Hello,

We sell low-priced flying toys to beginners of 14 and up. For next season we need a toy quadcopter with a camera and propeller guards, 100,000 a year. It sits at the cheap end of our range, so cost matters more than anything except being pleasant to fly.

It is flown in living rooms, and outdoors on dry, still days. It should hold its own height when the pilot lets go of the stick, show at a glance which end is the front, and send a live 720p picture to a phone. Our 2.4 GHz handset must control it out to 30 m.

With everything fitted, keep it within 300 x 300 mm and 125 mm high, and under 200 g. We advertise 22 minutes in the air per charge. Our USB lead charges one 3.7 V lithium cell through a two-pole BT2.0 connector. A steady hover may draw no more than 22 W, so that the battery is cool enough to change straight after landing. When the low-battery warning comes, at 3.5 V, it must still have a fifth more lift than its weight.

Beginners crash. Flying into a flat wall must not bring the blades against it. A level push of 10 N on a guard, from any side, must neither reach the blades nor leave the guard bent. It should survive the motors being cut at 0.5 m above a hard floor.

The battery is changed by hand, without tools. Parts that get broken should come off with a small screwdriver.

It ships with its handset in our standing retail carton, 436 x 261 x 68 mm. The buyer may finish putting it together, but the propellers must be fitted and tested at the factory and stay on.

Our maker is a toy factory with its own plastics moulding. Its moulds can have plain slides, but no collapsing or unscrewing cores. Assembly is by hand with electric screwdrivers and small presses; there is no plastic welding and no glue that has to cure.

Regards

The designer's answer:

**Twenty-two watts to stay up**

The hover power decides most of this aircraft, so I start there. At the 200 g limit each rotor lifts 0.49 N. The least power for that is T^1.5 / √(2ρA). With 60 mm propellers straight on the motor shafts it is 4.2 W a rotor. At a realistic 60 % that makes 28 W at the four shafts, already over the 22 W allowed from the battery. Doubling the diameter halves the power, so I want big, slow propellers.

The carton sets how big. The propellers stay on, and I want them free to turn in the box. Discs of 120 mm on a 125 mm square leave 5 mm between neighbours and sweep 245 mm, which goes into 261. Discs of 130 mm with the same gap would sweep 265.

I allow 160 g at first, but the pieces add up to more: shells, door and light covers 50, cell 37, motors 23, carriers with bearings 7, rotors 14, guards 16, skids 7, camera 11, boards, plugs and screws 12. That is 177 g, and I use it for the loads. Each rotor then hovers on 0.43 N. That takes 1.7 W ideally and 2.9 W at the shaft, which is 4.5 mN m at 6,150 rpm.

A cheap 8.5 x 20 mm coreless motor wound for 17,000 rpm/V gives 0.56 mN m per ampere. Driving the propeller directly would take 8 A from a 2 A motor. One spur stage of 53 to 10 teeth solves it: (1.8 − 0.15) A x 0.56 x 5.3 x 0.92 = 4.5 mN m. At full throttle 2.6 A gives about 6.8 mN m at 7,500 rpm and, by my estimate, 0.65 N. The motor allows 3 A peak.

The shafts take 11.6 W, the gears 1, the motors 5.2 and the camera and electronics 1.5. With losses in wires and switches the hover comes to 22 W.

The cell is 3.7 V, 1,500 mAh, or 5.55 Wh, so it lasts 5.55 / 22 = 0.25 h, or 15 minutes. Reaching 22 minutes needs 8.1 Wh even at 22 W, and so at least 16 g more cell. At 193 g the hover rises to 22 x (193/177)^1.5 = 25 W, which breaks the power limit. I keep the smaller cell and report the shortfall.

**Inside each pod**

The gear centres are 0.4 x 63 / 2 = 12.6 mm, and the motor stands inboard of the rotor, where the arm leads in. I could mould the bearing seats into the shells, but then two thin ABS halves would hold the gear centres. A separate carrier in glass-filled nylon holds both bearings and the motor in one piece. It drops into the lower shell on a pin and two screws.

The shaft is 2 mm steel, cold headed, with a hexagon on top that drives the propeller. Two 2 x 5 x 2.5 mm ball bearings sit 14.7 mm apart. At 7 mN m the tooth force is 7 / 10.6 = 0.66 N, or 0.70 N along the line of pressure. Overhung by 3.65 mm, it puts 0.88 N on the lower bearing. Lift pulls the wheel's hub up against that bearing's inner ring.

Both gears are moulded acetal. Ten teeth would be undercut at 20°, so the pinion is shifted by 0.42 module and the wheel by the opposite amount, which keeps the centres standard. Each motor turns 1.3 W into heat in a hover. Slots in the motor cap let the rotor's wash in, and slots in the pod floor let it out past a spoked wheel.

**A shell that carries everything**

The body is an X of two ABS mouldings with 1 mm walls, split level with the arms. The lower one carries the drives, boards, lights and battery, so the line works into an open tray and then puts the lid on. The cell slides into the belly from behind, with 1.5 mm above it for swelling.

The rear door hangs on two screws. A hairpin spring moulded in one with it puts two square barbs behind a bar of the bay's roof, so a push from the cell cannot lift them. A fingertip can, at an estimated 4 N.

With the camera built on, the height from its underside to the propellers would be 77 mm, too much for a 68 mm carton. So it is a separate case that slides onto a belly rail from the front and clicks. Without camera, skids and guards the aircraft is about 60 mm high.

The skids are polypropylene, which bends before it breaks. They leave 33 mm under the camera. A drop from 0.5 m brings 0.177 x 9.81 x 0.5 = 0.87 J. Over that whole travel the mean force is about 28 N.

**Keeping the blades off the wall**

A full ring round each rotor would need two rims in the 5 mm between discs. Moving the rotors apart for them means longer arms and heavier guards, and the hover power has nothing to spare for that. Each guard covers only the outer corner, with a rim 2.7 mm wide on three spokes, also in polypropylene. The rims reach 149 mm from the centre and the discs 122.5, so a flat wall meets the guards first. The spokes dip under the blades and stay 9 mm clear of the tips. One screw and two pegs hold a guard, and one screw holds a propeller.

**Boards and wires**

The flight board, 38 x 42 mm, lies over the battery. It carries the inertial sensor, a barometer under foam for holding height, and a 31 mm quarter-wave wire aerial. Each arm holds a motor pair and a light pair, laid in a notched rib and ending in plugs. The lamps, which are not drawn, are green in front and red behind. The battery connector lies behind the door and draws out 25 mm on its leads to be parted. It is rated 9 A with 15 A peak; a hover takes 5.9 A and full throttle 11 A.

**Building and mending**

Bearings, shaft and wheel go into each carrier, then the motor with its pinion. The four drives are screwed into the lower shell. Light covers and boards, switch, camera socket and flight board follow, and the leads are plugged in. The upper shell is fixed by twelve screws from below. Then come the cell, its connector, the door, the camera, guards, propellers and skids; for shipping, the camera, guards and skids are packed loose. To change a motor, the owner takes off the propellers and the skids, whose rails crowd four of the screws, and then undoes those twelve.

**Against the brief**

- Size: met, 298 x 298 x 110 mm within 300 x 300 x 125.
- Mass: met, 177 g by addition, which leaves 23 g under the limit for the leads, not yet counted.
- Flight time: missed. It is 15 minutes on the whole cell, and about 20 only with guards and camera left off. The last 14 mm of the guards' reach cost 2 g of cell, or 2 x 2.5 / 16 = 0.3 Wh, which is nearly a minute. As a bigger cell breaks the power limit, I ask the buyer: can you advertise the time that test flights show, 15 minutes at most?
- Hover power: to be tested. It comes to 22 W by calculation, with nothing in hand. The leads' mass has to be added, and any excess taken out of the mouldings before release. The same test must show whether the cell is cool enough to change straight after landing.
- Lift: 4 x 0.65 N against 1.74 N is 1.5 times the weight at 3.7 V. I estimate 1.37 at 3.5 V, over the 1.2 asked. It depends on low resistance in the supply, so it is to be tested.
- Flat wall: missed at speed. The guards lead the blades by 26.5 mm, but a fast hit bends them. Over that distance 26 N takes up 26 x 0.0265 / 2 = 0.34 J a guard. Corner first, one guard has to stop all 177 g, which it does from 2 m/s at most. With 14 mm less reach it would take up 0.16 J and stop only 1.4 m/s. A 10° tilt still passes 2 m/s in 1.2 s, so the flight board has to limit the tilt to what one guard stands in wall tests, at the price of tamer flying. This limit isn't in the design yet. Those tests have yet to give the angle, and I release the aircraft only with it set. Whether it is still pleasant to fly must be checked in the air. A chair leg or a finger can still reach the blades between two guards. The flight board cuts all motors within 0.1 s when a rotor is blocked, but that does not prevent the first blow, so a label on the battery door, seen at every change of battery, and the leaflet warn to keep hands and furniture clear. The danger to fingers stays open: that blow has to be tried on a dummy finger, and the blades made blunter or softer if it cuts.
- 10 N on a guard: to be tested. I estimate that the thin spokes yield from about 11 N sideways, and that 26 N inward reaches the blades. If a guard stays bent, its spokes, 2 and 2.2 mm wide, must grow.
- Drop from 0.5 m, 30 m range and height holding: to be tested.
- Picture: met by the 720p Wi-Fi module.
- Lights: to be tested. The colours tell front from rear, but the lamps shine from under the arms. If they don't show from above and in daylight, the upper shell needs a mark at the front.
- Battery by hand, breakable parts by screwdriver: met.
- Charging lead: met, one 3.7 V cell with a BT2.0 plug.
- Carton: met for the aircraft. Packing the loose parts round the handset is to be tried.
- Moulds and assembly: met, with plain slides only and no welding or curing glue, provided that the boards, motors and switch arrive with their leads soldered on.
- Cost: not costed, which must be done before moulds are ordered. The 47 screws are the labour I would attack first.

Two more weak spots remain. The gears hold by press fits in acetal, which creeps, so their grip needs a life test. And the cooling slots let water in, so this is a dry-weather toy.

design.py (build123d, millimetres) builds the pieces and their assembly, and ends with product, the parts list, where each made piece names the folder of its shop programs. Its other words: bodies: what moves as one, the first standing still; joins: how the copies of a body hold; joints: a tree, each at 0 in the pose drawn; after: joints that move first; holds_by: the pair that keeps a setting, or hand, or load; loose: taken away before the rest moves; stops: copies that meet at the end of a range; couples: gears, screws, belts and cables; cables: drawn only; order: each copy with the way it comes from, and how far; show: about six seconds of the product at work; comes_out: pulls right out; limbs: a latch, tab or flap that bends as part of its piece; yearly: how many are made in a year; spec: the ratings, loads, sizes and flows of such a product; drives: what moves each axis; balances: it walks, flies, swims or balances. Part 1 of 2:

FILE: design.py
"""Toy camera quadcopter with propeller guards. The nose points to +y."""
import math
from bisect import bisect
from functools import cache

from build123d import *


# ---- Airframe. Heights count from the seam of the shells; u runs out along an arm, v across it.
SEAM = 78  # above the floor
ROTOR_PITCH = 125
ARM = ROTOR_PITCH / math.sqrt(2)
ARM_ANGLES = (45, 135, 225, 315)  # front right, front left, rear left, rear right
BLADE_ANGLES = (-45, 46, -46.5, 44.5)
WALL = 1
BOSS_DRAFT, DRAFT, SKIN_DRAFT = 0.6, 1, 2
POD_R = 15
WAIST = 28.6
RIM = [(25, 16.3), (31, 13.2), (38, 11.1), (46, 9.6), (54, 8.3), (64, 7.2), (69, 7.8), (75, 10.1), (82, 13.5)]  # u, v
CROWN_H = 20
CROWN = [(0, CROWN_H, 2.2), (28, 17, 2.2), (55, 10.6, 2.3), (66, 8.9, 2.5), (78, 8.4, 3), (ARM, 8.4, 3)]  # u, height, fullness
BELLY = [(0, 22, 2.6), (28, 20, 2.6), (55, 11.6, 2.6), (66, 10.2, 3), (78, 10, 4.5), (ARM, 10, 6)]  # u, depth, fullness
RIDGE = [(19.4, 0), (22.6, 20), (31, 31)]  # x, y of the ridge that runs from arm to arm
RIDGE_W, RIDGE_H = 1.8, 0.5
RING_U, RING_D, RING_BORE = 62, 6.2, 4.4
CAP_R, CAP_TOP = 6.3, 20
VENT_W, VENT_R, VENT_FOOT = 2, 4.1, 15  # four slots over the cap's edge and down its side
DECK_W, DECK_TOP = 11.2, 13
DUCT_W, DUCT_FOOT = 5, 64.5
LOBE_U, LOBE_R, LOBE_TOP, LOBE_EAR = ARM + 14.6, 2.2, 5.3, 2

# ---- Thread-forming screws and their bosses
PILOT, CLEAR, BOSS_R = 1.3, 1.9, 1.9  # for 1.7
SMALL_PILOT, SMALL_CLEAR = 1.05, 1.6  # for 1.4
WELL_R, WELL_FLOOR, SPIGOT = 1.75, 1.4, 1
WAIST_SCREWS, WAIST_JOINT = (48, 26), 7  # their pitch in x and y; the height at which the bosses meet

# ---- Rotor drive
MODULE, PINION_TEETH, GEAR_TEETH, SHIFT, BACKLASH = 0.4, 10, 53, 0.42, 0.05
PINION_ADDENDUM = 0.85  # modules: the tips are shortened to leave a land
CENTRES = MODULE * (PINION_TEETH + GEAR_TEETH) / 2
MOTOR_U = ARM - CENTRES
MOTOR_D, MOTOR_L, MOTOR_SHAFT, MOTOR_Z = 8.5, 20, 1, -3.2  # 8520 coreless motor
PINION_L, PINION_Z, PINION_BORE = 3.2, -8, 0.95
GEAR_W, GEAR_Z, GEAR_HUB_D, GEAR_HUB_L = 2, -7.6, 4.4, 2.6
BEARING_BORE, BEARING_D, BEARING_W, BEARING_RING = 2, 5, 2.5, 2.9  # MR52ZZ
JOURNAL_D = BEARING_BORE - 0.01  # as ground: with its nickel it slips through the bearings
TIGHT, BEARING_TIGHT = 0.08, 0.05  # interference of a moulded seat, on the diameter
CARRIER_Z, TOWER_R, SOCKET_TOP = MOTOR_Z - WALL, 3.6, 6
MOTOR_GRIP, SOCKET_WINDOW = 4, 5
EAR_U, EAR_V, DOWEL_U, DOWEL_D = -11.5, 7.2, -20.4, 1.6  # from the rotor axis
END_PLAY = 0.05  # set with a shim as the gear is pressed on
SHAFT_FOOT, KNURL_D, KNURL_L = GEAR_Z - 0.3, 1.9, 3.4
HEX_AF, HEX_L, SHAFT_TOP = 3, 6, 26.3
HUB_SCREW, HUB_TAP_DRILL, HUB_TAP_L = 1.6, 1.25, 4.2

# ---- Propeller
PROP_R, PROP_TOP = 60, 32
LEADING_EDGE, TIP_TRAIL, WIDEST, ROOT = 5.3, 4, (18.6, 13.5), 4.4
CAMBER_R, CAMBER_TOP = 25.5, 31.4  # the mean line is an arc that is level at the leading edge
ROOT_T, TIP_T, EDGE_T = 1.5, 0.95, 0.3  # the section's thickness at root, tip and tail; trimmed to the outline, its edges keep a land of about 0.45
PIP_D, PIP_H, PIP_X = 2, 0.4, 10  # a pip under each blade of a clockwise propeller and under its pod pairs the two
HUB_R, HUB_FOOT = 3.2, 14
RECESS_D = 4.4
RECESS_FLOOR = SHAFT_TOP + WALL

# ---- Guard, from the rotor axis
GUARD_R, GUARD_CENTRE, GUARD_RIM_W, GUARD_BEVEL = 82.8, 5.2, 2.7, 0.4
SPOKE_W, SIDE_SPOKE_W, SIDE_SPOKE_ANGLE, SIDE_SPOKE_OFFSET = 2.2, 2, 46, 4
DISH_TOP, DISH_UNDER = [(9, 11.2), (45, 16), (90, 32.5)], [(9, 4), (45, 10.2), (90, 28.7)]  # radius, height: the rim rises to the blades' tips
COLLAR = [(14, 5.5), (14, 7.4), (11, 8.8), (7.5, 9.3)]  # radius, height
GUARD_SCREW_U, GUARD_SEAT, GUARD_BOSS_TOP, GUARD_FOOT_U = 10.2, 7.9, 11.9, 13.7
PEG_D, PEG_FOOT, PEG_ALONG = 2, 3, 10.6

# ---- Skids
TRACK, RAIL_W, RAIL_H = 83, 3.6, 4
RAIL_HALF, LEG_ROOT, LEG_SWELL = 45, (28.2, 37.2), 1.22  # a leg's root in y, and its thickness over the rail's
LEG_X, LEG_Y, LEG_SCREW_Y, LEG_TOP, LEG_PAD = 29, 32, 25.5, -21, 2
LEG_PEG_D, LEG_PEG_L, LEG_HOLE_TOP = 3.2, 4, LEG_TOP + 4.6

# ---- Battery bay and door
CELL_W, CELL_L, CELL_H, CELL_Z = 34, 50, 9.5, -22.4  # 953448 pouch cell, and 2 for its protection board
BAY_END, BAY_MOUTH, BAY_ROOF, BAY_PLAY, CELL_SWELL = 26.8, -25.3, -9.5, 0.25, 1.5
CELL_Y = BAY_END - CELL_L / 2
KEEL_W, KEEL_L, KEEL_Y, KEEL_Z = 37.8, BAY_END - BAY_MOUTH + 2.4, (BAY_END + BAY_MOUTH) / 2, -24
ROOF_WINDOW, ROOF_WINDOW_Y, BAY_VENT, BAY_VENT_Y = (27, 22), 12, (2.5, 22), -6
NOTCH_X, NOTCH_W, NOTCH_END = 14.5, 4.6, -13  # in the roof, for the cell's leads
DOORWAY_W, DOORWAY_TOP = 35.8, -3
HINGE_Z, KNUCKLE_R, LUG_W = -24.9, 1.9, 3.2
HINGE_Y = BAY_MOUTH - 0.05 - WALL + KNUCKLE_R
DOOR_OPEN = 120
DOOR_PAD, DOOR_PAD_X = (20, 7, 3), -5  # foam, squeezed to about 2 by the cell
PULL_TAB, PULL_TAB_X = (9, 0.2, 8), 10.4
WARNING_LABEL, WARNING_LABEL_AT = (16, 16, 0.2), (8.3, 11.5)  # on the door's outside, beside the latch: x, and height over the hinge
# The latch is a hairpin spring. Its barbs lock square behind a bar of the roof; about 4 N under its tab lift them out.
LATCH_X, LATCH_W, LATCH_T, LATCH_GAP, LATCH_STROKE = -9, 10, 1.4, 1.1, 2.1
LATCH_BEND_Y, LATCH_BAR, LATCH_LIFT = -15.5, 2, 8.5  # the lift is in degrees
BARB, BARB_W, BARB_RAMP, BARB_PLAY = 0.8, 2.4, 30, 0.2
TAB_OUT, TAB_HOOK = 3.4, 1.6
LATCH_Z = BAY_ROOF + 0.2 + LATCH_T / 2  # the middle of its lower leg

# ---- Boards, plugs, lights and switch
BOARD_W, BOARD_L, BOARD_T, BOARD_Z, BOARD_SCREWS = 38, 42, 1, -0.5, (31, 14)  # the door's latch swings under the sockets' pins, which stand 2.4 below the board; they are not drawn
MOTOR_SOCKET_AT, LIGHT_SOCKET_AT, AUX_SOCKET_AT = (14.5, 17.5), (7.5, 18.3), (16.4, 0)
MOTOR_SOCKET, SMALL_SOCKET, POWER_SOCKET = (6, 4.5, 6), (4.3, 3.2, 4.7), (6.2, 3.4, 7)  # two-pole: 2 mm pitch, 1.25 mm pitch, BT2.0
MOTOR_PITCH, SMALL_PITCH, POWER_PITCH = 2, 1.25, 2
SOCKET_TURN = {1: 0, -1: 180}  # on the right and on the left: pin 1, which is plus, lies toward the middle
AUX_SOCKET_TURN = {1: -90, -1: 90}
POWER_PADS_Y, POWER_PADS_PITCH = -15.6, 3.2  # where the battery socket's leads are soldered in
CONNECTOR_AT, CONNECTOR_OUT = (14, -21.6), 25  # the mated pair lies across the doorway, and comes out this far on its leads
BAROMETER_AT, FOAM, FOAM_WINDOW, FOAM_CORNER = (6, 4), (6.6, 6.6, 2), (2.6, 2.8), 0.5
AERIAL_AT, AERIAL_RISE, AERIAL_RUN = (0, 19.3), 15, 18.5  # a quarter wave at 2.4 GHz
LIGHT_U, LIGHT_L, LIGHT_W, LIGHT_Z, LIGHT_SCREW_U = 53.6, 8, 5.6, -5.5, 47.2
LIGHT_BOARD_L, LIGHT_BOARD_W, LIGHT_BOARD_X, LIGHT_BOARD_T, LIGHT_PADS = 15, 7.4, -3.2, 0.8, (-9.2, 2.1)
LENS_WALL, LENS_DEPTH = 1.1, 8
WIRE_RIB_U, WIRE_V = 40, 4.2
PAD_X, PAD_Z = 22, -21
BOARD_TOP, PAD_FLOOR = BOARD_Z + BOARD_T, PAD_Z + WALL
KEEPER_AT, KEEPER_Z, KEEPER_L = (PAD_X - 0.5, 3.9), PAD_FLOOR + SMALL_SOCKET[2], 4  # its head holds the camera's socket against the plug's push
SWITCH, SWITCH_KNOB, SWITCH_TRAVEL = (3.6, 8.6, 3.5), 1.5, 2  # SS12D00 slide switch
KNOB_OUT, CAP_GAP = 0.9, 0.25  # from the belly to the knob's end, and to the cap

# ---- Camera
CAMERA_W, CAMERA_FRONT, CAMERA_CORNER, CAMERA_EDGE = 37.6, 43.4, 7, 3.5
CAMERA_L, CAMERA_HALF, CAMERA_Z = 42, 9, -36
CAMERA_Y = CAMERA_FRONT - CAMERA_L / 2
CAMERA_SCREWS, CAMERA_BOARD, CAMERA_BOARD_Y = (25, 24), (30, 22, 1), -6.5
BARREL_D, LENS_BLOCK, LENS_Y = 7, (8.4, 5, 8.4), 12.3
TRACK_W, TRACK_H, TRACK_LIP, TRACK_REAR, TRACK_FRONT = 18, 1.6, 1.7, 10, 25  # belly rail
HOOK_L, HOOK_PLAY, HOOK_LEAD, CRUSH = 13.5, 0.2, 1, 0.04  # ribs take up the play and are crushed by that much
TONGUE_W, TONGUE_T, TONGUE_ROOT, TONGUE_GAP, CATCH_H = 8, 2, 2, 2.4, 1
LEAD_Y, LEAD_HOLE = -7, 3.2
WIFI_AERIAL, WIFI_Y = (20, 6, 0.4), 4

ON = (Align.CENTER, Align.CENTER, Align.MIN)
UNDER = (Align.CENTER, Align.CENTER, Align.MAX)
CUT = Mode.SUBTRACT


def tan(degrees):
    return math.tan(math.radians(degrees))


def turned(u, v, degrees):
    """The point u, v of an arm or spoke that lies at that angle, as x, y."""
    c, s = math.cos(math.radians(degrees)), math.sin(math.radians(degrees))
    return u * c - v * s, u * s + v * c


def on_arms():
    return PolarLocations(0, 4, ARM_ANGLES[0])


def post(radius, root, tip, draft=BOSS_DRAFT, mode=Mode.ADD):
    """A round boss or cored hole along z: that radius at its tip, wider by the draft at its root."""
    length, wide = abs(tip - root), radius + abs(tip - root) * tan(draft)
    with Locations((0, 0, min(root, tip))):
        if draft:
            Cone(*((wide, radius) if root < tip else (radius, wide)), length, align=ON, mode=mode)
        else:
            Cylinder(radius, length, align=ON, mode=mode)


def lead_in(radius, mouth, way, size=0.3):
    """The chamfer at the mouth of a hole that goes up (1) or down (-1) from there."""
    post(radius - 0.1, mouth, mouth + way * (size + 0.1), 45, CUT)


def pad(width, length, root, tip, corner=0.0, draft=DRAFT, mode=Mode.ADD):
    """A rectangular boss, rib or pocket along z: that size at its tip, wider by the draft at its root."""
    grown = abs(tip - root) * tan(draft)
    with BuildSketch(Plane.XY.offset(root), mode=Mode.PRIVATE) as outline:
        if corner:
            RectangleRounded(width + 2 * grown, length + 2 * grown, corner + grown)
        else:
            Rectangle(width + 2 * grown, length + 2 * grown)
    add(Solid.extrude_taper(outline.sketch.face(), (0, 0, tip - root), draft) if draft else Solid.extrude(outline.sketch.face(), (0, 0, tip - root)), mode=mode)


def block(xs, ys, zs, mode=Mode.ADD):
    """A box between those bounds."""
    with Locations(tuple(sum(span) / 2 for span in (xs, ys, zs))):
        Box(*(abs(b - a) for a, b in (xs, ys, zs)), mode=mode)


def top_edges(part):
    return part.faces().sort_by(Axis.Z)[-1].outer_wire().edges()


def bottom_edges(part):
    return part.faces().sort_by(Axis.Z)[0].outer_wire().edges()


# ---------------------------------------------------------------- The X-shaped skin


def eased(rows, column, u):
    """That column of the rows at u, on a curve that never overshoots them and is level at both ends."""
    us, values = [r[0] for r in rows], [r[column] for r in rows]
    rates = [(b - a) / (q - p) for a, b, p, q in zip(values, values[1:], us, us[1:])]
    slopes = [0, *(2 * p * q / (p + q) if p * q > 0 else 0 for p, q in zip(rates, rates[1:])), 0]
    k = min(bisect(us, u), len(us) - 1) - 1
    step = us[k + 1] - us[k]
    t = min((u - us[k]) / step, 1)
    return (1 - t) ** 2 * ((1 + 2 * t) * values[k] + t * step * slopes[k]) + t * t * ((3 - 2 * t) * values[k + 1] + (t - 1) * step * slopes[k + 1])


def skin_section(spine, rim, side, inset):
    """The skin from the arm's spine at u down to a point of the rim. Toward the waist it grows fuller, so that neighbouring arms blend."""
    rows, start = CROWN if side > 0 else BELLY, Vector(spine, 0, 0)

    def point(k):
        across, up, low, high = math.sin(k * math.pi / 20), math.cos(k * math.pi / 20), 0.5, 1.5
        for _ in range(40):
            reach = (low + high) / 2
            plan = start + (rim - start) * (reach * across)
            full = eased(rows, 2, plan.length)
            inside = abs(plan.X * plan.Y / (rim.X * rim.Y)) ** full + abs(reach * up) ** full < 1
            low, high = (reach, high) if inside else (low, reach)
        height = (eased(rows, 1, plan.length) - inset) * reach * up
        return plan - (rim - start).normalized() * (height * reach * across * tan(SKIN_DRAFT)) + Vector(0, 0, side * height)

    ways = [(point(0.01) - point(0)) * 100, (point(10) - point(9.99)) * 100]
    return Edge.make_spline([*map(point, range(10)), rim], ways, parameters=list(range(11)), scale=False)


def pod_section(side, inset):
    return skin_section(ARM, Vector(ARM, POD_R - inset, 0), side, inset)


@cache
def skin(side, inset=0.0):
    """The body above (1) or below (-1) the seam, that far inside its surface: half an arm is lofted, its pod revolved, and both are patterned."""
    rim = Edge.make_spline([Vector(*p) for p in (turned(WAIST, 0, 45), *RIM, (ARM, POD_R))], [Vector(1, -1, 0).normalized(), Vector(1, 0, 0)], scale=False)
    sections, count, fan = [], 24, 0.6
    for k in range(count):
        edge, way = rim.position_at(k / count), rim.tangent_at(k / count)
        spine = edge.X - rim.position_at(0).X * max(1 - k / count / fan, 0) ** 3
        sections.append(Wire([skin_section(spine, edge + Vector(way.Y, -way.X, 0) * inset, side, inset)]))
    half = Shell.make_loft([*sections, Wire([pod_section(side, inset)])]).face()
    pod = Face.revolve(pod_section(side, inset), -180, Axis((ARM, 0, 0), (0, 0, 1)))
    faces = [face.rotate(Axis.Z, angle) for angle in ARM_ANGLES for face in (half, half.mirror(Plane.XZ), pod)]
    outline = [e for face in faces for e in face.edges() if e.length > 1 and abs(e.position_at(0.5).Z) < 0.01]
    return Solid(Shell([*faces, Face(Wire(outline))])).fix()


# ---------------------------------------------------------------- Upper shell


def peg_places():
    return [(x, side * y) for x, y in [turned(PEG_ALONG, SIDE_SPOKE_OFFSET, SIDE_SPOKE_ANGLE)] for side in (1, -1)]


def motor_hood(inset):
    """Motor cap, the deck round the rotor shaft and the duct for the leads."""
    with BuildPart() as hood:
        with Locations((MOTOR_U, 0)):
            post(CAP_R - inset, 5, CAP_TOP - inset, DRAFT)
        fillet(top_edges(hood), 1.5 - inset)
        with BuildPart() as deck:
            with Locations((ARM - CENTRES / 2 + 1, 0)):
                pad(CENTRES + DECK_W - 2 - 2 * inset, DECK_W - 2 * inset, 5.5, DECK_TOP - inset, DECK_W / 2 - inset - 0.2, SKIN_DRAFT)
            fillet(top_edges(deck), 1.4 - inset)
        with BuildPart():
            for z, foot in ((6, DUCT_FOOT), (CAP_TOP - 1 - inset, MOTOR_U - CAP_R - 1.8)):
                with BuildSketch(Plane.XY.offset(z)):
                    with Locations(((foot + inset + MOTOR_U) / 2, 0)):
                        RectangleRounded(MOTOR_U - foot - inset, DUCT_W - 2 * inset + (CAP_TOP - z) * tan(SKIN_DRAFT), 1.8 - inset)
            loft()
    return hood.part


@cache
def upper_form(inset=0.0):
    hood = motor_hood(inset)
    with BuildPart() as form:
        add(skin(1, inset))
        with on_arms():
            add(hood)
    return form.part


def ridges():
    """A ring on each arm, and on each side a ridge from ring to ring."""
    end = turned(RING_U - RING_BORE / 2 - 0.4, 0, 45)
    with BuildPart() as relief:
        with BuildSketch(Plane.XY.offset(6)):
            with BuildLine():
                crest = Spline(*[(x, -y) for x, y in (end, *RIDGE[:0:-1])], *RIDGE, end, tangents=[(-1, 1), (1, 1)], mode=Mode.PRIVATE)
                left, right = (Spline(*[crest @ (k / 12) + (crest % (k / 12)).rotate(Axis.Z, turn) * RIDGE_W / 2 for k in range(13)]) for turn in (90, -90))
                Line(left @ 0, right @ 0)
                Line(left @ 1, right @ 1)
            make_face()
            mirror(about=Plane.YZ)
            with PolarLocations(RING_U, 4, ARM_ANGLES[0]):
                Circle(RING_D / 2)
                Circle(RING_BORE / 2, mode=CUT)
        extrude(amount=CROWN_H)
        with Locations((0, 0, RIDGE_H)):
            add(skin(1), mode=Mode.INTERSECT)
    return relief.part


def cap_vents():
    """The rotor's wash enters here, passes along the motor and leaves through the pod's floor."""
    with BuildPart() as vents, on_arms(), Locations((MOTOR_U, 0)), PolarLocations(VENT_R + VENT_W, 4, 45):
        pad(3 * VENT_W - 0.2, VENT_W - 0.1, CAP_TOP + 1, VENT_FOOT, VENT_W / 2 - 0.15)
    return vents.part


@cache
def make_upper_shell():
    inner_pegs = [(ARM + u, v) for u, v in peg_places()]
    with BuildPart() as inside:  # bosses
        with GridLocations(*WAIST_SCREWS, 2, 2):
            post(BOSS_R, CROWN_H, WAIST_JOINT)
        with on_arms():
            with Locations((RING_U, 0)):
                post(BOSS_R, 11, 0)
            with Locations((ARM + GUARD_SCREW_U, 0), *inner_pegs):
                post(BOSS_R + 0.2, 9, PEG_FOOT + 0.5)
            with Locations((MOTOR_U, 0)):  # traps the motor
                post(1, CAP_TOP, MOTOR_Z + MOTOR_L + 0.3, SKIN_DRAFT)
    with BuildPart() as outside, on_arms():
        with Locations((LOBE_U, 0)):
            post(LOBE_R - 0.1, 0, LOBE_TOP, DRAFT)
        with Locations((ARM + GUARD_SCREW_U, 0)):
            post(1.4, 6.4, GUARD_SEAT, SKIN_DRAFT)
    with BuildPart() as holes:
        with on_arms():
            with Locations((LOBE_U, 0)):
                post(SMALL_PILOT / 2, 0, LOBE_TOP - WALL)
            with Locations((ARM + GUARD_SCREW_U, 0)):
                post(SMALL_PILOT / 2, GUARD_SEAT, PEG_FOOT)
            with Locations(*inner_pegs):
                post(PEG_D / 2, 9, PEG_FOOT)
            with Locations((RING_U, 0)):
                post(PILOT / 2, 0, 7)
            with Locations((ARM, 0)):
                post(TOWER_R + 0.2, DECK_TOP - 1.5, DECK_TOP, 6)
        with GridLocations(*WAIST_SCREWS, 2, 2):
            post(PILOT / 2, WAIST_JOINT, WAIST_JOINT + 5.5)
    room = upper_form(WALL) - inside.part
    with BuildPart() as shell:
        add(upper_form())
        add(ridges())
        add(room, mode=CUT)
        add(outside.part)
        add(holes.part, mode=CUT)
        add(cap_vents(), mode=CUT)
    return shell.part


# ---------------------------------------------------------------- Lower shell


@cache
def lower_form(inset=0.0):
    """The belly with the keel that holds the battery."""
    with BuildPart() as keel, Locations((0, KEEL_Y)):
        pad(KEEL_W - 2 * inset, KEEL_L - 2 * inset, 0, KEEL_Z + inset, 1.5 - inset)
    with BuildPart() as form:
        add(skin(-1, inset))
        add(keel.part)
    return form.part


@cache
def screw_wells(grown=0.0):
    """The hollows in which the shell screws sit, or the walls round them."""
    tube = grown > WALL / 2
    with BuildPart() as wells:
        with GridLocations(*WAIST_SCREWS, 2, 2):
            post(WELL_R + grown, KEEL_Z, WAIST_JOINT + (SPIGOT if tube else grown - WELL_FLOOR))
        with on_arms():
            with Locations((RING_U, 0)):
                post(WELL_R + grown, -14, SPIGOT if tube else grown - WELL_FLOOR)
            with Locations((LOBE_U, 0)):
                post(WELL_R - 0.2 + grown * 0.75, -12, 0.5 if tube else grown - LOBE_EAR)
    return wells.part


def along_y(*sections):
    """A taper along y through rectangles: y, width, bottom, top."""
    with BuildPart() as taper:
        for y, width, bottom, top in sections:
            with BuildSketch(Plane.XZ.offset(-y)):
                with Locations((0, (bottom + top) / 2)):
                    Rectangle(width, top - bottom)
        loft(ruled=True)
    return taper.part


def doorway(grown=0.0, reach=20):
    spread = reach * tan(DRAFT)
    return along_y((BAY_MOUTH, DOORWAY_W + 2 * grown, KEEL_Z - 4, DOORWAY_TOP + grown), (BAY_MOUTH - reach, DOORWAY_W + 2 * (grown + spread), KEEL_Z - 4 - spread, DOORWAY_TOP + grown + spread))


def battery_bay():
    spread = (BAY_END - BAY_MOUTH) * tan(BOSS_DRAFT)
    width, top = CELL_W + 2 * BAY_PLAY, CELL_Z + CELL_H + CELL_SWELL
    return along_y((BAY_END, width, CELL_Z, top), (BAY_MOUTH, width + 2 * spread, CELL_Z - spread, top + spread))


def hinge_room():
    return along_y((BAY_MOUTH, DOORWAY_W, KEEL_Z - 4, CELL_Z), (HINGE_Y + KNUCKLE_R + 0.3, DOORWAY_W, KEEL_Z - 4, CELL_Z))


def camera_track(reach=5):
    spread = (TRACK_FRONT + reach - TRACK_REAR) * tan(BOSS_DRAFT)
    return along_y((TRACK_REAR, TRACK_W, KEEL_Z - TRACK_H, KEEL_Z), (TRACK_FRONT + reach, TRACK_W + 2 * spread, KEEL_Z - TRACK_H - spread, KEEL_Z + spread))


def hinge_axis(x=0.0):
    return Location((x, HINGE_Y, HINGE_Z), (0, math.copysign(90, x), 0))


def arm_fittings():
    """What stands in each arm: carrier posts, light seat and the notched rib for the leads."""
    with BuildPart() as fittings:
        with Locations((ARM + EAR_U, EAR_V + 2), (ARM + EAR_U, -EAR_V - 2)):
            pad(3.5, 7.5, -11, -WALL, 1.7, BOSS_DRAFT)
        with Locations((ARM + DOWEL_U, 0)):
            post(1.4, -11, -WALL)
            with Locations((-2, 0)):
                pad(4, 1, -11, -WALL - 1, 0, BOSS_DRAFT)
        with Locations((LIGHT_U, 0)):
            pad(LIGHT_L + 2, LIGHT_W + 2, -16, LIGHT_Z, 3, BOSS_DRAFT)
            with Locations((LIGHT_L / 2 + 1.5, 0)):
                pad(2, 3, -16, LIGHT_Z, 0, BOSS_DRAFT)
        with Locations((LIGHT_SCREW_U, 0)):
            post(BOSS_R, -17, LIGHT_Z)
        with Locations((WIRE_RIB_U, 0)):
            pad(1, 24, -18, -1, 0, BOSS_DRAFT)
            with Locations((0, WIRE_V), (0, -WIRE_V)):
                pad(3, 2, 0, -3.6, 0, 5, CUT)
    return fittings.part


def belly_fittings():
    """Skid posts, pads of the switch and the camera's socket, hinge lugs, the camera's rail and the pips of the clockwise rotors."""
    lug_x = DOORWAY_W / 2 + LUG_W / 2 - 0.1
    with BuildPart() as fittings:
        with GridLocations(2 * LEG_X, 2 * LEG_Y, 2, 2):
            post(LEG_PEG_D / 2 + 1.2, -10, LEG_TOP, DRAFT)
        with GridLocations(2 * LEG_X, 2 * LEG_SCREW_Y, 2, 2):
            post(BOSS_R + 0.2, -12, LEG_TOP, DRAFT)
        with GridLocations(2 * LEG_X, LEG_Y + LEG_SCREW_Y, 2, 2):
            pad(1.6, LEG_Y - LEG_SCREW_Y, -12, LEG_TOP)
        with Locations((-PAD_X, 0), (PAD_X, 0)):
            pad(SWITCH[0] + 3, SWITCH[1] + 2.6, -12, PAD_Z, 1)
        with Locations((lug_x, HINGE_Y), (-lug_x, HINGE_Y)):
            pad(LUG_W + 0.2, 4.4, -12, HINGE_Z - 1.9, 0.8, BOSS_DRAFT)
        with Locations((0, (TRACK_REAR - WALL + TRACK_FRONT) / 2)):
            pad(TRACK_W + 2.4, TRACK_FRONT - TRACK_REAR + WALL, KEEL_Z, KEEL_Z - TRACK_H - 1.2)
        with PolarLocations(ARM, 2, ARM_ANGLES[0]):
            post(PIP_D / 2, WALL / 4 - BELLY[-1][1], -BELLY[-1][1] - PIP_H, 15)
    return fittings.part


def standing_fittings():
    """Screw tubes with sockets that locate the upper shell, dowels of the carriers, posts of the flight board."""
    with BuildPart() as fittings:
        with GridLocations(*WAIST_SCREWS, 2, 2):
            post(WELL_R + WALL + 0.1, 0, WAIST_JOINT + SPIGOT)
            post(BOSS_R + 0.05, WAIST_JOINT + SPIGOT, WAIST_JOINT, 5, CUT)
        with on_arms():
            with Locations((RING_U, 0)):
                post(WELL_R + WALL + 0.1, 0, SPIGOT)
                post(BOSS_R + 0.05, SPIGOT, 0, 5, CUT)
            with Locations((LOBE_U, 0)):
                post(LOBE_R - 0.05, 0, -LOBE_EAR, DRAFT)
            with Locations((ARM + DOWEL_U, 0)):
                post(DOWEL_D / 2 - 0.15, 0, 0.6, 14)
                post(DOWEL_D / 2, -WALL, 0, 0)
        with GridLocations(*BOARD_SCREWS, 2, 2):
            post(BOSS_R, BAY_ROOF, BOARD_Z)
    return fittings.part


def lower_holes():
    with BuildPart() as holes:
        add(screw_wells())
        with GridLocations(*WAIST_SCREWS, 2, 2):
            post(CLEAR / 2, WAIST_JOINT, WAIST_JOINT - 2, 0)
        with on_arms():
            with Locations((RING_U, 0)):
                post(CLEAR / 2, 0, -2, 0)
            with Locations((LOBE_U, 0)):
                post(SMALL_CLEAR / 2, 0, -LOBE_EAR, 0)
            with Locations((ARM + EAR_U, EAR_V), (ARM + EAR_U, -EAR_V)):
                post(PILOT / 2, -WALL, -6.6)
            with Locations((LIGHT_U, 0)):
                pad(LIGHT_L, LIGHT_W, LIGHT_Z, -14, 2, BOSS_DRAFT)
            with Locations((LIGHT_SCREW_U, 0)):
                post(PILOT / 2, LIGHT_Z, -12)
            with Locations((ARM, 0)), PolarLocations(6.5, 4, 45):  # vents under the gear
                pad(5.5, 3.6, -7, -11, 1.7, 0)
        with GridLocations(2 * LEG_X, 2 * LEG_Y, 2, 2):
            post(LEG_PEG_D / 2 + 0.05, LEG_TOP, LEG_HOLE_TOP)
        with GridLocations(2 * LEG_X, 2 * LEG_SCREW_Y, 2, 2):
            post(PILOT / 2, LEG_TOP, LEG_HOLE_TOP)
        with GridLocations(*BOARD_SCREWS, 2, 2):
            post(PILOT / 2, BOARD_Z, BOARD_Z - 5.6)
        with Locations(KEEPER_AT):
            post(PILOT / 2, KEEPER_Z, KEEPER_Z - KEEPER_L - 0.6)
        # Pockets of the switch (left) and the camera's socket (right), and the openings under them
        for x, (width, length), opening in ((-PAD_X, SWITCH[:2], (SWITCH[0] - TIGHT, 3.8 + SWITCH_TRAVEL)), (PAD_X, SMALL_SOCKET[1::-1], (SMALL_SOCKET[1] - 0.7, SMALL_SOCKET[0] - 0.2))):
            with Locations((x, 0)):
                pad(width - TIGHT, length - TIGHT, PAD_FLOOR + 2.5, PAD_FLOOR, 0, 0)
                pad(width - TIGHT, length - TIGHT, PAD_FLOOR + 7, PAD_FLOOR + 2.5, 0, 3)
                pad(*opening, PAD_FLOOR, PAD_Z, 0, 0)
    return holes.part


def bay_vents(grown=0.0):
    with BuildPart() as vents, Locations((0, BAY_VENT_Y)), GridLocations(2 * BAY_VENT[0], 1, 5, 1):
        pad(BAY_VENT[0] + grown, BAY_VENT[1] + grown, KEEL_Z - 1, CELL_Z + 1, 1)
    return vents.part


def bay_openings():
    """Doorway, battery bay with its vents, room for the hinge, a way for the cell's leads, the latch's window and the slot of the camera's rail."""
    with BuildPart() as openings:
        add([doorway(), hinge_room(), battery_bay(), bay_vents(), camera_track()])
        with Locations((0, ROOF_WINDOW_Y)):
            pad(*ROOF_WINDOW, BAY_ROOF + 1, BAY_ROOF - 2, 3)
        block((NOTCH_X - NOTCH_W / 2, NOTCH_X + NOTCH_W / 2), (BAY_MOUTH, NOTCH_END), (BAY_ROOF - 2, BAY_ROOF + 1))
        with Locations((LATCH_X, BAY_MOUTH + LATCH_BAR + 1.6)):
            pad(LATCH_W + 1, 3.2, BAY_ROOF + 1, BAY_ROOF - 2, 0, 0)
        with Locations(hinge_axis()):
            Cylinder(SMALL_PILOT / 2, DOORWAY_W + 2 * LUG_W + 1)
        with BuildSketch(Plane.XY.offset(KEEL_Z - 1)):  # between the lips, which flare at the mouth
            edge = TRACK_W / 2 - TRACK_LIP
            half = [(edge, TRACK_REAR), (edge, TRACK_FRONT - HOOK_LEAD), (edge + HOOK_LEAD + 0.3, TRACK_FRONT + 0.3)]
            Polygon(*half, *[(-x, y) for x, y in half[::-1]], align=None)
        extrude(amount=-3)
    return openings.part


@cache
def make_lower_shell():
    with BuildPart() as inside:
        with Locations((0, KEEL_Y)):
            pad(KEEL_W, KEEL_L + 4, KEEL_Z, BAY_ROOF, 0, BOSS_DRAFT)
        with Locations((-PAD_X, 0), (PAD_X, 0)):
            pad(9, SWITCH[1] + 2.2, PAD_Z - 1, PAD_FLOOR + SWITCH[2], 0, DRAFT)
        with GridLocations(2 * LEG_X, 2 * LEG_SCREW_Y, 2, 2):
            post(BOSS_R, LEG_TOP, LEG_HOLE_TOP + WALL)
        with Locations(KEEPER_AT):
            post(BOSS_R, PAD_Z, KEEPER_Z)
        add([doorway(WALL), screw_wells(WALL + 0.2)])
        with on_arms():
            add(arm_fittings())
    room = lower_form(WALL) - inside.part
    with BuildPart() as shell:
        add(lower_form())
        add(belly_fittings())
        add(room, mode=CUT)
        add(standing_fittings())
        add(lower_holes(), mode=CUT)
        add(bay_openings(), mode=CUT)
    return shell.part


# ---------------------------------------------------------------- Propellers, guards and skids


def trailing_edge(x):
    """Its y at that radius."""
    inner = LEADING_EDGE + (WIDEST[1] - LEADING_EDGE) * (x - ROOT) / (WIDEST[0] - ROOT)
    outer = WIDEST[1] + (TIP_TRAIL - WIDEST[1]) * (x - WIDEST[0]) / (PROP_R - WIDEST[0])
    return (math.hypot(inner - outer, 1.2) - inner - outer) / 2


def aerofoil(x, share, margin):
    """y, the mean line's height and the upright thickness at that share of the chord: a round nose, thickest at two fifths, and a thin tail."""
    y = LEADING_EDGE + margin / 4 + share * (trailing_edge(x) - LEADING_EDGE - 1.25 * margin)
    rise, swell = math.sqrt(CAMBER_R**2 - (y - LEADING_EDGE) ** 2), 2 * math.sqrt(share) * (1 - share**1.8)
    thickest = ROOT_T + (TIP_T - ROOT_T) * x / PROP_R
    return Vector(y, CAMBER_TOP - CAMBER_R + rise, (EDGE_T + (thickest - EDGE_T) * swell) * CAMBER_R / rise)


def blade_sheet(upper=0.5, depth=0.0, margin=0.5):
    """Both blades, a margin wider than their outline; in the hub the section twists over. It reaches from that share of the thickness over the mean line down to the face, and depth further."""
    blend, shares = ROOT + 1.6, [(1 - math.cos(k * math.pi / 10)) / 2 for k in range(11)]

    def section(x, points):
        back, face = (Edge.make_spline([Vector(x, y, z + share * t - drop) for y, z, t in points], parameters=list(range(len(points)))) for share, drop in ((upper, 0), (-0.5, depth)))
        return Wire([back, Edge.make_line(back @ 1, face @ 1), face, Edge.make_line(face @ 0, back @ 0)])

    def twisted(k):
        own, hump = (1 + math.sin(k * math.pi / 2)) / 2, math.cos(k * math.pi / 2) ** 2
        root = [aerofoil(blend, share, margin) for share in shares]
        return [a * own + Vector(-b.X, b.Y, b.Z) * (1 - own) + Vector(0, 0.45, 0.1) * hump for a, b in zip(root, root[::-1])]

    stations = [blend + (PROP_R + 1 - blend) * k / 16 for k in range(17)]
    blade = Solid.make_loft([section(x, [aerofoil(x, share, margin) for share in shares]) for x in stations])
    with BuildPart() as sheet:
        add(Solid.make_loft([section(k / 3 * blend, twisted(k / 3)) for k in range(-3, 4)]))
        with PolarLocations(0, 2):
            add(blade)
    return sheet.part


@cache
def make_propeller_b():
    """Turns anticlockwise, seen from above."""
    sheet = blade_sheet()
    half = [(ROOT, -LEADING_EDGE), (WIDEST[0], -WIDEST[1]), (PROP_R, -TIP_TRAIL), (PROP_R, LEADING_EDGE)]
    with BuildPart() as propeller:
        with BuildSketch(Plane.XY.offset(HUB_FOOT)) as plan:
            Polygon(*half, *[(-x, -y) for x, y in half], align=None)
            for (x, y), radius in zip(half, (3, 6, 5.4, 4.4)):
                fillet([plan.vertices().sort_by_distance((s * x, s * y))[0] for s in (1, -1)], radius)
        extrude(amount=PROP_TOP)
        add(sheet, mode=Mode.INTERSECT)
        post(HUB_R, PROP_TOP - 1, HUB_FOOT, DRAFT)
        post(RECESS_D / 2 - 0.1, PROP_TOP + 1, RECESS_FLOOR, DRAFT, CUT)
        # Hexagon seat
        post(1.8, HUB_FOOT, SHAFT_TOP - 4, mode=CUT)
        lead_in(1.9, HUB_FOOT, 1)
        with BuildSketch(Plane.XY.offset(SHAFT_TOP)):
            RegularPolygon((HEX_AF + 0.06) / 2, 6, major_radius=False)
        extrude(amount=-4, mode=CUT)
        post(0.9, RECESS_FLOOR, SHAFT_TOP, 0, CUT)
    return propeller.part


@cache
def make_propeller_a():
    """Turns clockwise, seen from above."""
    other = make_propeller_b()
    with BuildPart() as propeller:
        add(other)
        mirror(about=Plane.XZ, mode=Mode.REPLACE)
        y, z, thickness = aerofoil(PIP_X, 0.25, 0)
        with PolarLocations(0, 2), Locations((PIP_X, -y)):  # one on each blade, for balance
            post(PIP_D / 2, z, z - thickness / 2 - PIP_H, 15)
    return propeller.part


@cache
def make_guard():
    def sector(radius, offset):
        apex = -offset / math.sin(math.radians(SIDE_SPOKE_ANGLE))
        x, y = turned(2 * GUARD_R, 0, SIDE_SPOKE_ANGLE)
        with BuildSketch() as shape:
            Polygon((apex, 0), (apex + x, -y), (apex + x, y), align=None)
            with Locations((GUARD_CENTRE, 0)):
                Circle(radius, mode=Mode.INTERSECT)
        return shape.sketch

    def far(sketch):
        return sketch.vertices().filter_by(lambda v: v.X > 30 and abs(v.Y) > 0.5)

    with BuildPart() as dish:
        with BuildSketch(Plane.XZ):
            with BuildLine():
                top, under = ThreePointArc(*DISH_TOP), ThreePointArc(*DISH_UNDER)
                Line(top @ 0, under @ 0)
                Line(top @ 1, under @ 1)
            make_face()
        revolve(axis=Axis.Z)
    with BuildSketch() as windows:
        add(sector(GUARD_R - GUARD_RIM_W, SIDE_SPOKE_OFFSET - SIDE_SPOKE_W / 2))
        Rectangle(4 * GUARD_R, SPOKE_W, mode=CUT)
        fillet(far(windows), 5.2)
    with BuildPart() as frame:
        with BuildSketch() as plan:
            add(sector(GUARD_R, SIDE_SPOKE_OFFSET + SIDE_SPOKE_W / 2))
            fillet(far(plan), 7)
            add(windows.sketch, mode=CUT)
            Circle(GUARD_SCREW_U + 0.5, mode=CUT)
        extrude(amount=DISH_TOP[-1][1])
        add(dish.part.rotate(Axis.Z, 180), mode=Mode.INTERSECT)
        dished = frame.faces().filter_by(lambda f: abs(f.normal_at().Z) > 0.3).sort_by(SortBy.AREA)[-2:]
        chamfer([e for e in dished.edges() if e.length > 2.5 or e.center().X > 30], GUARD_BEVEL)
    with BuildPart() as pod:
        with BuildSketch(Plane.XZ):
            with BuildLine():
                dome = add(pod_section(1, -0.1).translate((-ARM, 0, 0)).rotate(Axis.Z, -90).rotate(Axis.X, -90))
                Polyline(dome.edge() @ 0, (0, 0), dome.edge() @ 1)
            make_face()
        revolve(axis=Axis.Z)
    with BuildPart() as guard:
        with BuildSketch(Plane.XZ.rotated((0, 0, -88))):
            with BuildLine():
                ThreePointArc(*COLLAR[1:])
                Polyline(COLLAR[-1], (COLLAR[-1][0], COLLAR[0][1]), *COLLAR[:2])
            make_face()
        revolve(axis=Axis.Z, revolution_arc=176)
        add(frame.part)
        with Locations((GUARD_FOOT_U, 0)):
            post(LOBE_R, COLLAR[0][1], 8, 0)
        with Locations((GUARD_SCREW_U, 0)):
            post(BOSS_R, 6, GUARD_BOSS_TOP, DRAFT)
        with Locations(*peg_places()):
            post(1.5, 6, GUARD_BOSS_TOP - 0.5, DRAFT)
        add(pod.part.rotate(Axis.Z, 180), mode=CUT)
        with Locations((LOBE_U - ARM, 0)):
            post(LOBE_R + 0.2, 0, LOBE_TOP + 0.1, SKIN_DRAFT, CUT)
        with Locations((GUARD_SCREW_U, 0)):
            post(1.5, 5, GUARD_SEAT, SKIN_DRAFT, CUT)
            post(SMALL_CLEAR / 2, GUARD_BOSS_TOP, GUARD_SEAT, mode=CUT)
        with Locations(*peg_places()):
            post(PEG_D / 2 - 0.05, 8, PEG_FOOT + 0.9)
            post(PEG_D / 2 - 0.35, PEG_FOOT + 0.9, PEG_FOOT + 0.4, 30)
    return guard.part


def leg_bow(shift=0.0):
    """The line of a skid's legs, seen from the front."""
    top = LEG_TOP - LEG_PAD
    return [(LEG_X + shift * LEG_SWELL, top), (TRACK / 2 - 3.2 + shift * (1 + LEG_SWELL) / 2, (top - SEAM) / 2), (TRACK / 2 + shift, -SEAM - 1)]


@cache
def make_skid():
    top = LEG_TOP - LEG_PAD
    with BuildPart() as bow:
        with BuildSketch(Plane.XZ):
            with BuildLine():
                outer, inner = ThreePointArc(*leg_bow(RAIL_W / 2)), ThreePointArc(*leg_bow(-RAIL_W / 2))
                Line(outer @ 0, inner @ 0)
                Line(outer @ 1, inner @ 1)
            make_face()
        extrude(amount=2 * RAIL_HALF, both=True)
    with BuildPart() as skid:
        with BuildSketch(Plane.YZ) as side:
            half = [(RAIL_HALF - RAIL_H - 0.4, RAIL_H - SEAM), (LEG_ROOT[0], top + 1), (LEG_ROOT[1], top + 1), (RAIL_HALF + 0.7, -SEAM)]
            Polygon(*half[::-1], *[(-y, z) for y, z in half], align=None)
            fillet(side.vertices().group_by(Axis.Y)[0], 10)
            fillet(side.vertices().filter_by(lambda v: abs(v.Y - RAIL_H + SEAM) < 0.01), 6)
        extrude(amount=TRACK)
        add(bow.part, mode=Mode.INTERSECT)
        flanks = skid.faces().sort_by(SortBy.AREA)[-2:]
        fillet([e for e in flanks.edges() if e.center().Z < top - 1], 1.2)
        # Pads with a peg and a screw hole
        near, far = LEG_SCREW_Y - 2.8, LEG_ROOT[1] + 1.4
        with Locations((LEG_X, (near + far) / 2), (LEG_X, -(near + far) / 2)):
            pad(5.6, far - near, top, LEG_TOP, 2.2, 0)
        with Locations((LEG_X, LEG_Y), (LEG_X, -LEG_Y)):
            post(LEG_PEG_D / 2, LEG_TOP, LEG_TOP + LEG_PEG_L - 0.5, 0)
            post(LEG_PEG_D / 2 - 0.5, LEG_TOP + LEG_PEG_L - 0.5, LEG_TOP + LEG_PEG_L, 45)
        with Locations((LEG_X, LEG_SCREW_Y), (LEG_X, -LEG_SCREW_Y)):
            post(CLEAR / 2, LEG_TOP, top, 0, CUT)
    return skid.part


# ---------------------------------------------------------------- Camera


def camera_form(inset=0.0, side=1):
    with BuildPart() as form:
        shrink = CAMERA_HALF * tan(DRAFT) + inset
        pad(CAMERA_W - 2 * shrink, CAMERA_L - 2 * shrink, 0, side * (CAMERA_HALF - inset), CAMERA_CORNER - shrink)
        fillet(top_edges(form) if side > 0 else bottom_edges(form), CAMERA_EDGE - inset)
    return form.part


def camera_fittings(side):
    """The cradle of the lens block in one half."""
    with Locations((0, LENS_Y)):
        pad(LENS_BLOCK[0] + 2.2, LENS_BLOCK[1] + 2.2, side * (CAMERA_HALF - WALL / 2), 0, 0, BOSS_DRAFT)
        pad(LENS_BLOCK[0] + 0.05, LENS_BLOCK[1] + 0.05, 0, side * (CAMERA_HALF - WALL), 0, BOSS_DRAFT, CUT)


def camera_openings():
    """Round the lens barrel, the flat cable and the supply lead."""
    with BuildPart() as openings:
        with Locations(Location((0, LENS_Y, 0), (-90, 0, 0))):
            Cylinder(BARREL_D / 2 + 0.05, CAMERA_L / 2, align=ON)
        with Locations(Location((0, CAMERA_L / 2, 0), (-90, 0, 0))):
            Cone(BARREL_D / 2 + 0.05, BARREL_D / 2 + 1.25, 1.2)
        with Locations((0, LENS_Y - LENS_BLOCK[1] / 2)):
            Box(6.6, 4, 2)
        with Locations(Location((CAMERA_W / 2, LEAD_Y, 0), (0, 90, 0))):
            Cylinder(LEAD_HOLE / 2, 5)
    return openings.part


def tongue_slits():
    """They free a tongue that runs over the roof and down the rear wall."""
    end = -CAMERA_L / 2 - 3.5
    with BuildPart() as slits:
        with Locations((0, (TONGUE_ROOT + end) / 2)), GridLocations(TONGUE_W + 1.2, 1, 2, 1):
            pad(1.2, TONGUE_ROOT - end, -0.5, CAMERA_HALF + 1)
        with Locations((0, end + 3.2)):
            pad(TONGUE_W + 1.2, 5.6, -0.5, TONGUE_GAP)
    return slits.part


def hook_window(side):
    """The room under a hook, down through the roof; it follows the draft of the rail's lip."""
    rear, lip, neck = TRACK_REAR - CAMERA_Y, KEEL_Z - TRACK_H - CAMERA_Z, TRACK_W / 2 - TRACK_LIP - HOOK_PLAY
    with BuildPart() as window:
        with BuildSketch(Plane.YZ.offset(side * neck)):
            Polygon((rear, 0), (rear + HOOK_L, 0), (rear + HOOK_L, lip - HOOK_L * tan(BOSS_DRAFT)), (rear + HOOK_LEAD, lip - HOOK_LEAD * tan(BOSS_DRAFT)), (rear, lip + 0.4), align=None)
        extrude(amount=side * TRACK_LIP)
    return window.part


def camera_hooks():
    """Two hooks with a lead-in run on the rail's lips. Crush ribs beside and under the lips hold the camera steady."""
    rear, lip, neck = TRACK_REAR - CAMERA_Y, KEEL_Z - TRACK_H - CAMERA_Z, TRACK_W / 2 - TRACK_LIP - HOOK_PLAY
    ribs = (rear + 2.5, rear + HOOK_L - 1)
    with BuildPart() as hooks:
        with BuildSketch(Plane.XY.offset(CAMERA_HALF)):
            Polygon((neck - WALL, rear), (neck - 0.5, rear), (neck + TRACK_LIP, rear + 2 * HOOK_LEAD), (neck + TRACK_LIP, rear + HOOK_L), (neck - WALL, rear + HOOK_L), align=None)
        extrude(amount=lip + WALL - CAMERA_HALF)
        add(hook_window(1), mode=CUT)
        for y in ribs:
            with Locations((neck + HOOK_PLAY + CRUSH - 0.6, y)):
                post(0.6, CAMERA_HALF, lip + WALL / 2, 0)
            with Locations((neck + TRACK_LIP + 1, y)):
                pad(0.6, 1, CAMERA_HALF, CAMERA_HALF + HOOK_PLAY + CRUSH, 0, 55)
        mirror(about=Plane.YZ)
    return hooks.part


@cache
def make_camera_top():
    roof, catch = CAMERA_HALF - WALL, TRACK_REAR - CAMERA_Y - WALL - 0.15
    with BuildPart() as room:
        add(camera_form(WALL))
        with Locations((0, (TONGUE_ROOT + 4 - CAMERA_L / 2) / 2)):  # the tongue is thicker than the roof
            pad(TONGUE_W + 1.2, TONGUE_ROOT + 4 + CAMERA_L / 2, CAMERA_HALF, CAMERA_HALF - TONGUE_T, mode=CUT)
    with BuildPart() as case:
        add(camera_form())
        add(room.part, mode=CUT)
        # Inside, hooks and catch
        with GridLocations(*CAMERA_SCREWS, 2, 2):
            post(BOSS_R, CAMERA_HALF - WALL / 2, 0)
            post(PILOT / 2, 0, roof, mode=CUT)
        camera_fittings(1)
        add([camera_openings(), hook_window(1), hook_window(-1)], mode=CUT)
        add(camera_hooks())
        with Locations((0, TRACK_FRONT - CAMERA_Y + 1)):  # this rib butts on the rail if the camera is offered backwards
            pad(TRACK_W + 2, WALL, CAMERA_HALF, KEEL_Z - CAMERA_Z - 0.6)
        with BuildSketch(Plane.YZ):
            Polygon((catch - 2.6, CAMERA_HALF), (catch, CAMERA_HALF), (catch - 0.05, CAMERA_HALF + CATCH_H), (catch - 0.7, CAMERA_HALF + CATCH_H), align=None)
            with Locations((-CAMERA_L / 2 - 1, TONGUE_GAP + WALL / 2)):  # a finger presses this ledge down with about 4 N to free the catch
                Rectangle(3, WALL)
        extrude(amount=TONGUE_W / 2 + 0.5, both=True)
        add(tongue_slits(), mode=CUT)
    return case.part

def camera_screws():
    """Where each screw stands, and the height of its seat: the rear ones clamp the board."""
    x, y = CAMERA_SCREWS[0] / 2, CAMERA_SCREWS[1] / 2
    return [(side * x, end * y, 0 if end > 0 else -CAMERA_BOARD[2]) for end in (1, -1) for side in (1, -1)]


@cache
def make_camera_bottom():
    with BuildPart() as case:
        add(camera_form(0, -1))
        add(camera_form(WALL, -1), mode=CUT)
        for x, y, seat in camera_screws():
            with Locations((x, y)):
                post(WELL_R + WALL, WALL / 2 - CAMERA_HALF, seat + SPIGOT * (y > 0))
                post(BOSS_R + 0.1, seat + SPIGOT, seat, 8, CUT)
                post(WELL_R, -CAMERA_HALF, seat - WELL_FLOOR, mode=CUT)
                post(CLEAR / 2, seat, seat - WELL_FLOOR, 0, CUT)
        camera_fittings(-1)
        add(camera_openings(), mode=CUT)
        with Locations((0, CAMERA_BOARD_Y)), GridLocations(3, 1, 5, 1):  # vents
            pad(1.2, 12, -CAMERA_HALF, WALL - CAMERA_HALF, 0.5, 0, CUT)
    return case.part


# ---------------------------------------------------------------- Rotor drive


@cache
def make_motor_carrier():
    with BuildPart() as carrier:
        with BuildSketch(Plane.XY.offset(-WALL)):
            Polygon((0, -TOWER_R + 0.4), (0, TOWER_R - 0.4), (EAR_U + 1.2, EAR_V + 1.2), (EAR_U - 1.6, EAR_V), (DOWEL_U, 1.6), (DOWEL_U, -1.6), (EAR_U - 1.6, -EAR_V), (EAR_U + 1.2, -EAR_V - 1.2), align=None)
            with Locations((EAR_U, EAR_V), (EAR_U, -EAR_V), (DOWEL_U, 0)):
                Circle(1.85)
        extrude(amount=WALL)
        post(TOWER_R, -WALL, DECK_TOP)
        post(TOWER_R, -WALL, CARRIER_Z, DRAFT)
        with Locations((-CENTRES, 0)):
            post(MOTOR_D / 2 + 1.1, -WALL, SOCKET_TOP)
            post(MOTOR_D / 2 + 1, -WALL, CARRIER_Z, DRAFT)
        with Locations((0.7 - CENTRES / 2, 0)):
            pad(4.6, 1, 0, SOCKET_TOP - 0.5, 0, BOSS_DRAFT)
        # Bearing seats
        post(BEARING_D / 2 - 0.6, DECK_TOP, CARRIER_Z, mode=CUT)
        for mouth, way in ((DECK_TOP, -1), (CARRIER_Z, 1)):
            post((BEARING_D - BEARING_TIGHT) / 2, mouth, mouth + way * BEARING_W, 0, CUT)
            lead_in(BEARING_D / 2 - 0.1, mouth, way)
        # Motor socket: it grips at its foot, and above that two windows lay the can open to the air
        with Locations((-CENTRES, 0)):
            post((MOTOR_D - TIGHT) / 2, MOTOR_Z + MOTOR_GRIP, MOTOR_Z, 0, CUT)
            post((MOTOR_D - TIGHT) / 2, SOCKET_TOP, MOTOR_Z + MOTOR_GRIP, mode=CUT)
            pad(SOCKET_WINDOW, 2 * MOTOR_D, SOCKET_TOP, MOTOR_Z + MOTOR_GRIP + 0.2, 0, 3, CUT)
            lead_in(MOTOR_D / 2, SOCKET_TOP, -1)
            post(2.8, MOTOR_Z, CARRIER_Z, 0, CUT)
        with Locations((EAR_U, EAR_V), (EAR_U, -EAR_V)):
            post(CLEAR / 2, 0, -WALL, 0, CUT)
        with Locations((DOWEL_U, 0)):
            post(DOWEL_D / 2 + 0.05, 0, -WALL, 0, CUT)
    return carrier.part


def toothed(teeth, shift, addendum=1.0):
    """The outline of a 20 degree involute spur gear, with a tooth on +x."""
    pressure, pitch = math.radians(20), MODULE * teeth / 2
    base, root, tip = pitch * math.cos(pressure), pitch + MODULE * (shift - 1.25), pitch + MODULE * (shift + addendum)

    def half_angle(radius):
        lean = math.acos(min(base / radius, 1))
        thickness = MODULE * (math.pi / 2 + 2 * shift * math.tan(pressure)) - BACKLASH
        return math.degrees(thickness / 2 / pitch + math.tan(pressure) - pressure - math.tan(lean) + lean)

    start, step = max(base, root), 360 / teeth
    radii = [start, (start + tip) / 2, tip]
    with BuildSketch() as gear:
        with BuildLine():
            for angle in (k * step for k in range(teeth)):
                for side in (-1, 1):
                    ThreePointArc(*[turned(r, 0, angle + side * half_angle(r)) for r in radii])
                    if root < base:
                        Line(*[turned(r, 0, angle + side * half_angle(base)) for r in (root, base)])
                Line(*[turned(tip, 0, angle + side * half_angle(tip)) for side in (-1, 1)])
                Line(turned(root, 0, angle + half_angle(root)), turned(root, 0, angle + step - half_angle(root)))
        make_face()
    return gear.sketch


@cache
def make_main_gear():
    nose = CARRIER_Z - END_PLAY - GEAR_Z
    with BuildPart() as gear:
        extrude(toothed(GEAR_TEETH, -SHIFT), amount=GEAR_W)
        post(8.8, GEAR_W, 0, DRAFT, CUT)
        with PolarLocations(5.4, 6):
            Box(7.6, 1.2, 1.3, align=ON)
        post(GEAR_HUB_D / 2, 0, GEAR_HUB_L, DRAFT)
        post(BEARING_RING / 2, GEAR_HUB_L, nose, 0)
        post((KNURL_D - TIGHT) / 2, nose, 0, 0, CUT)
        lead_in(KNURL_D / 2 - 0.15, nose, -1)
    return gear.part


@cache
def make_pinion():
    with BuildPart() as pinion:
        extrude(toothed(PINION_TEETH, SHIFT, PINION_ADDENDUM), amount=PINION_L)
        post(PINION_BORE / 2, PINION_L, 0, 0, CUT)
        lead_in(PINION_BORE / 2, PINION_L, -1, 0.2)
    return pinion.part


@cache
def make_rotor_shaft():
    """Its shoulder lies on z = 0."""
    foot, top = SHAFT_FOOT - DECK_TOP, SHAFT_TOP - DECK_TOP
    with BuildPart() as shaft:
        with BuildSketch(Plane.XZ):
            Polygon((0, foot), (KNURL_D / 2 - 0.2, foot), (KNURL_D / 2, foot + 0.3), (KNURL_D / 2, foot + KNURL_L - 0.15), (JOURNAL_D / 2, foot + KNURL_L), (JOURNAL_D / 2, 0), (BEARING_RING / 2, 0), (BEARING_RING / 2, top - HEX_L), (0, top - HEX_L), align=None)
        revolve(axis=Axis.Z)
        with BuildSketch(Plane.XY.offset(top)):
            RegularPolygon(HEX_AF / 2, 6, major_radius=False)
        extrude(amount=-HEX_L)
        with Locations((0, 0, top)):
            Cone(HEX_AF / 2 + (top - foot) * tan(30), HEX_AF / 2 - 0.1, top - foot, align=UNDER, mode=Mode.INTERSECT)
        post(HUB_SCREW / 2, top, top - HUB_TAP_L, 0, CUT)
        post(HUB_TAP_DRILL / 2, top, top - HUB_TAP_L - 1, 0, CUT)
    return shaft.part


# ---------------------------------------------------------------- Door, lights, switch cap and boards


def latch_gap():
    """The room between the hairpin's legs, which widens toward the door."""
    inner, end, bend, over = WALL - KNUCKLE_R, -KNUCKLE_R - TAB_OUT, LATCH_BEND_Y - HINGE_Y, LATCH_Z - HINGE_Z + LATCH_T / 2
    with BuildPart() as gap:
        with BuildSketch(Plane.YZ):
            with BuildLine():
                turn = ThreePointArc((bend, over), (bend + LATCH_GAP / 2, over + LATCH_GAP / 2), (bend, over + LATCH_GAP))
                Polyline(turn @ 1, (inner, over + LATCH_STROKE), (end, over + LATCH_STROKE), (end, over - 0.15), turn @ 0)
            make_face()
        extrude(amount=LATCH_W / 2 + 0.3, both=True)
    return gap.part


def door_latch():
    """The hairpin about x = 0, in the door's frame: its upper leg hangs on the door, its lower leg carries the barbs and comes out as a tab with a hook for the fingertip."""
    inner, end, bend, catch = WALL - KNUCKLE_R, -KNUCKLE_R - TAB_OUT, LATCH_BEND_Y - HINGE_Y, BAY_MOUTH + LATCH_BAR + BARB_PLAY - HINGE_Y
    under, over = (LATCH_Z - HINGE_Z + side * LATCH_T / 2 for side in (-1, 1))
    centre, root, low = over + LATCH_GAP / 2, over + LATCH_STROKE, under - 0.1
    with BuildPart() as latch:
        with BuildSketch(Plane.YZ):
            with BuildLine():
                turn = ThreePointArc((bend, under), (bend + LATCH_GAP / 2 + LATCH_T, centre), (bend, 2 * centre - under))
                Polyline(turn @ 1, (inner, root + LATCH_T), (inner, centre), (end, centre), (end, under), (catch, low), turn @ 0)
            make_face()
        extrude(amount=LATCH_W / 2 + 0.2, both=True)
        add(latch_gap(), mode=CUT)
        with BuildSketch(Plane.YZ):
            Polygon((end, under + 0.3), (end, under - TAB_HOOK), (end + WALL, under - TAB_HOOK), (end + WALL, low - 0.08), (catch + 1, low + 0.02), (catch + 1, under + 0.3), align=None)
        extrude(amount=LATCH_W / 2 - BARB_W, both=True)
        tip = BAY_ROOF - HINGE_Z - BARB
        with BuildSketch(Plane.YZ.offset(LATCH_W / 2 - BARB_W), Plane.YZ.offset(-LATCH_W / 2)):
            Polygon((catch, under + 0.1), (catch, tip), (catch + 0.6, tip), (catch + 0.6 + (under + 0.1 - tip) / tan(BARB_RAMP), under + 0.1), align=None)
        extrude(amount=BARB_W)
        add(along_y(*[(y, LATCH_W - 2 * abs(y - inner) * tan(BOSS_DRAFT), 0, 2 * root) for y in (end - 1, inner, bend + 3)]), mode=Mode.INTERSECT)
    return latch.part
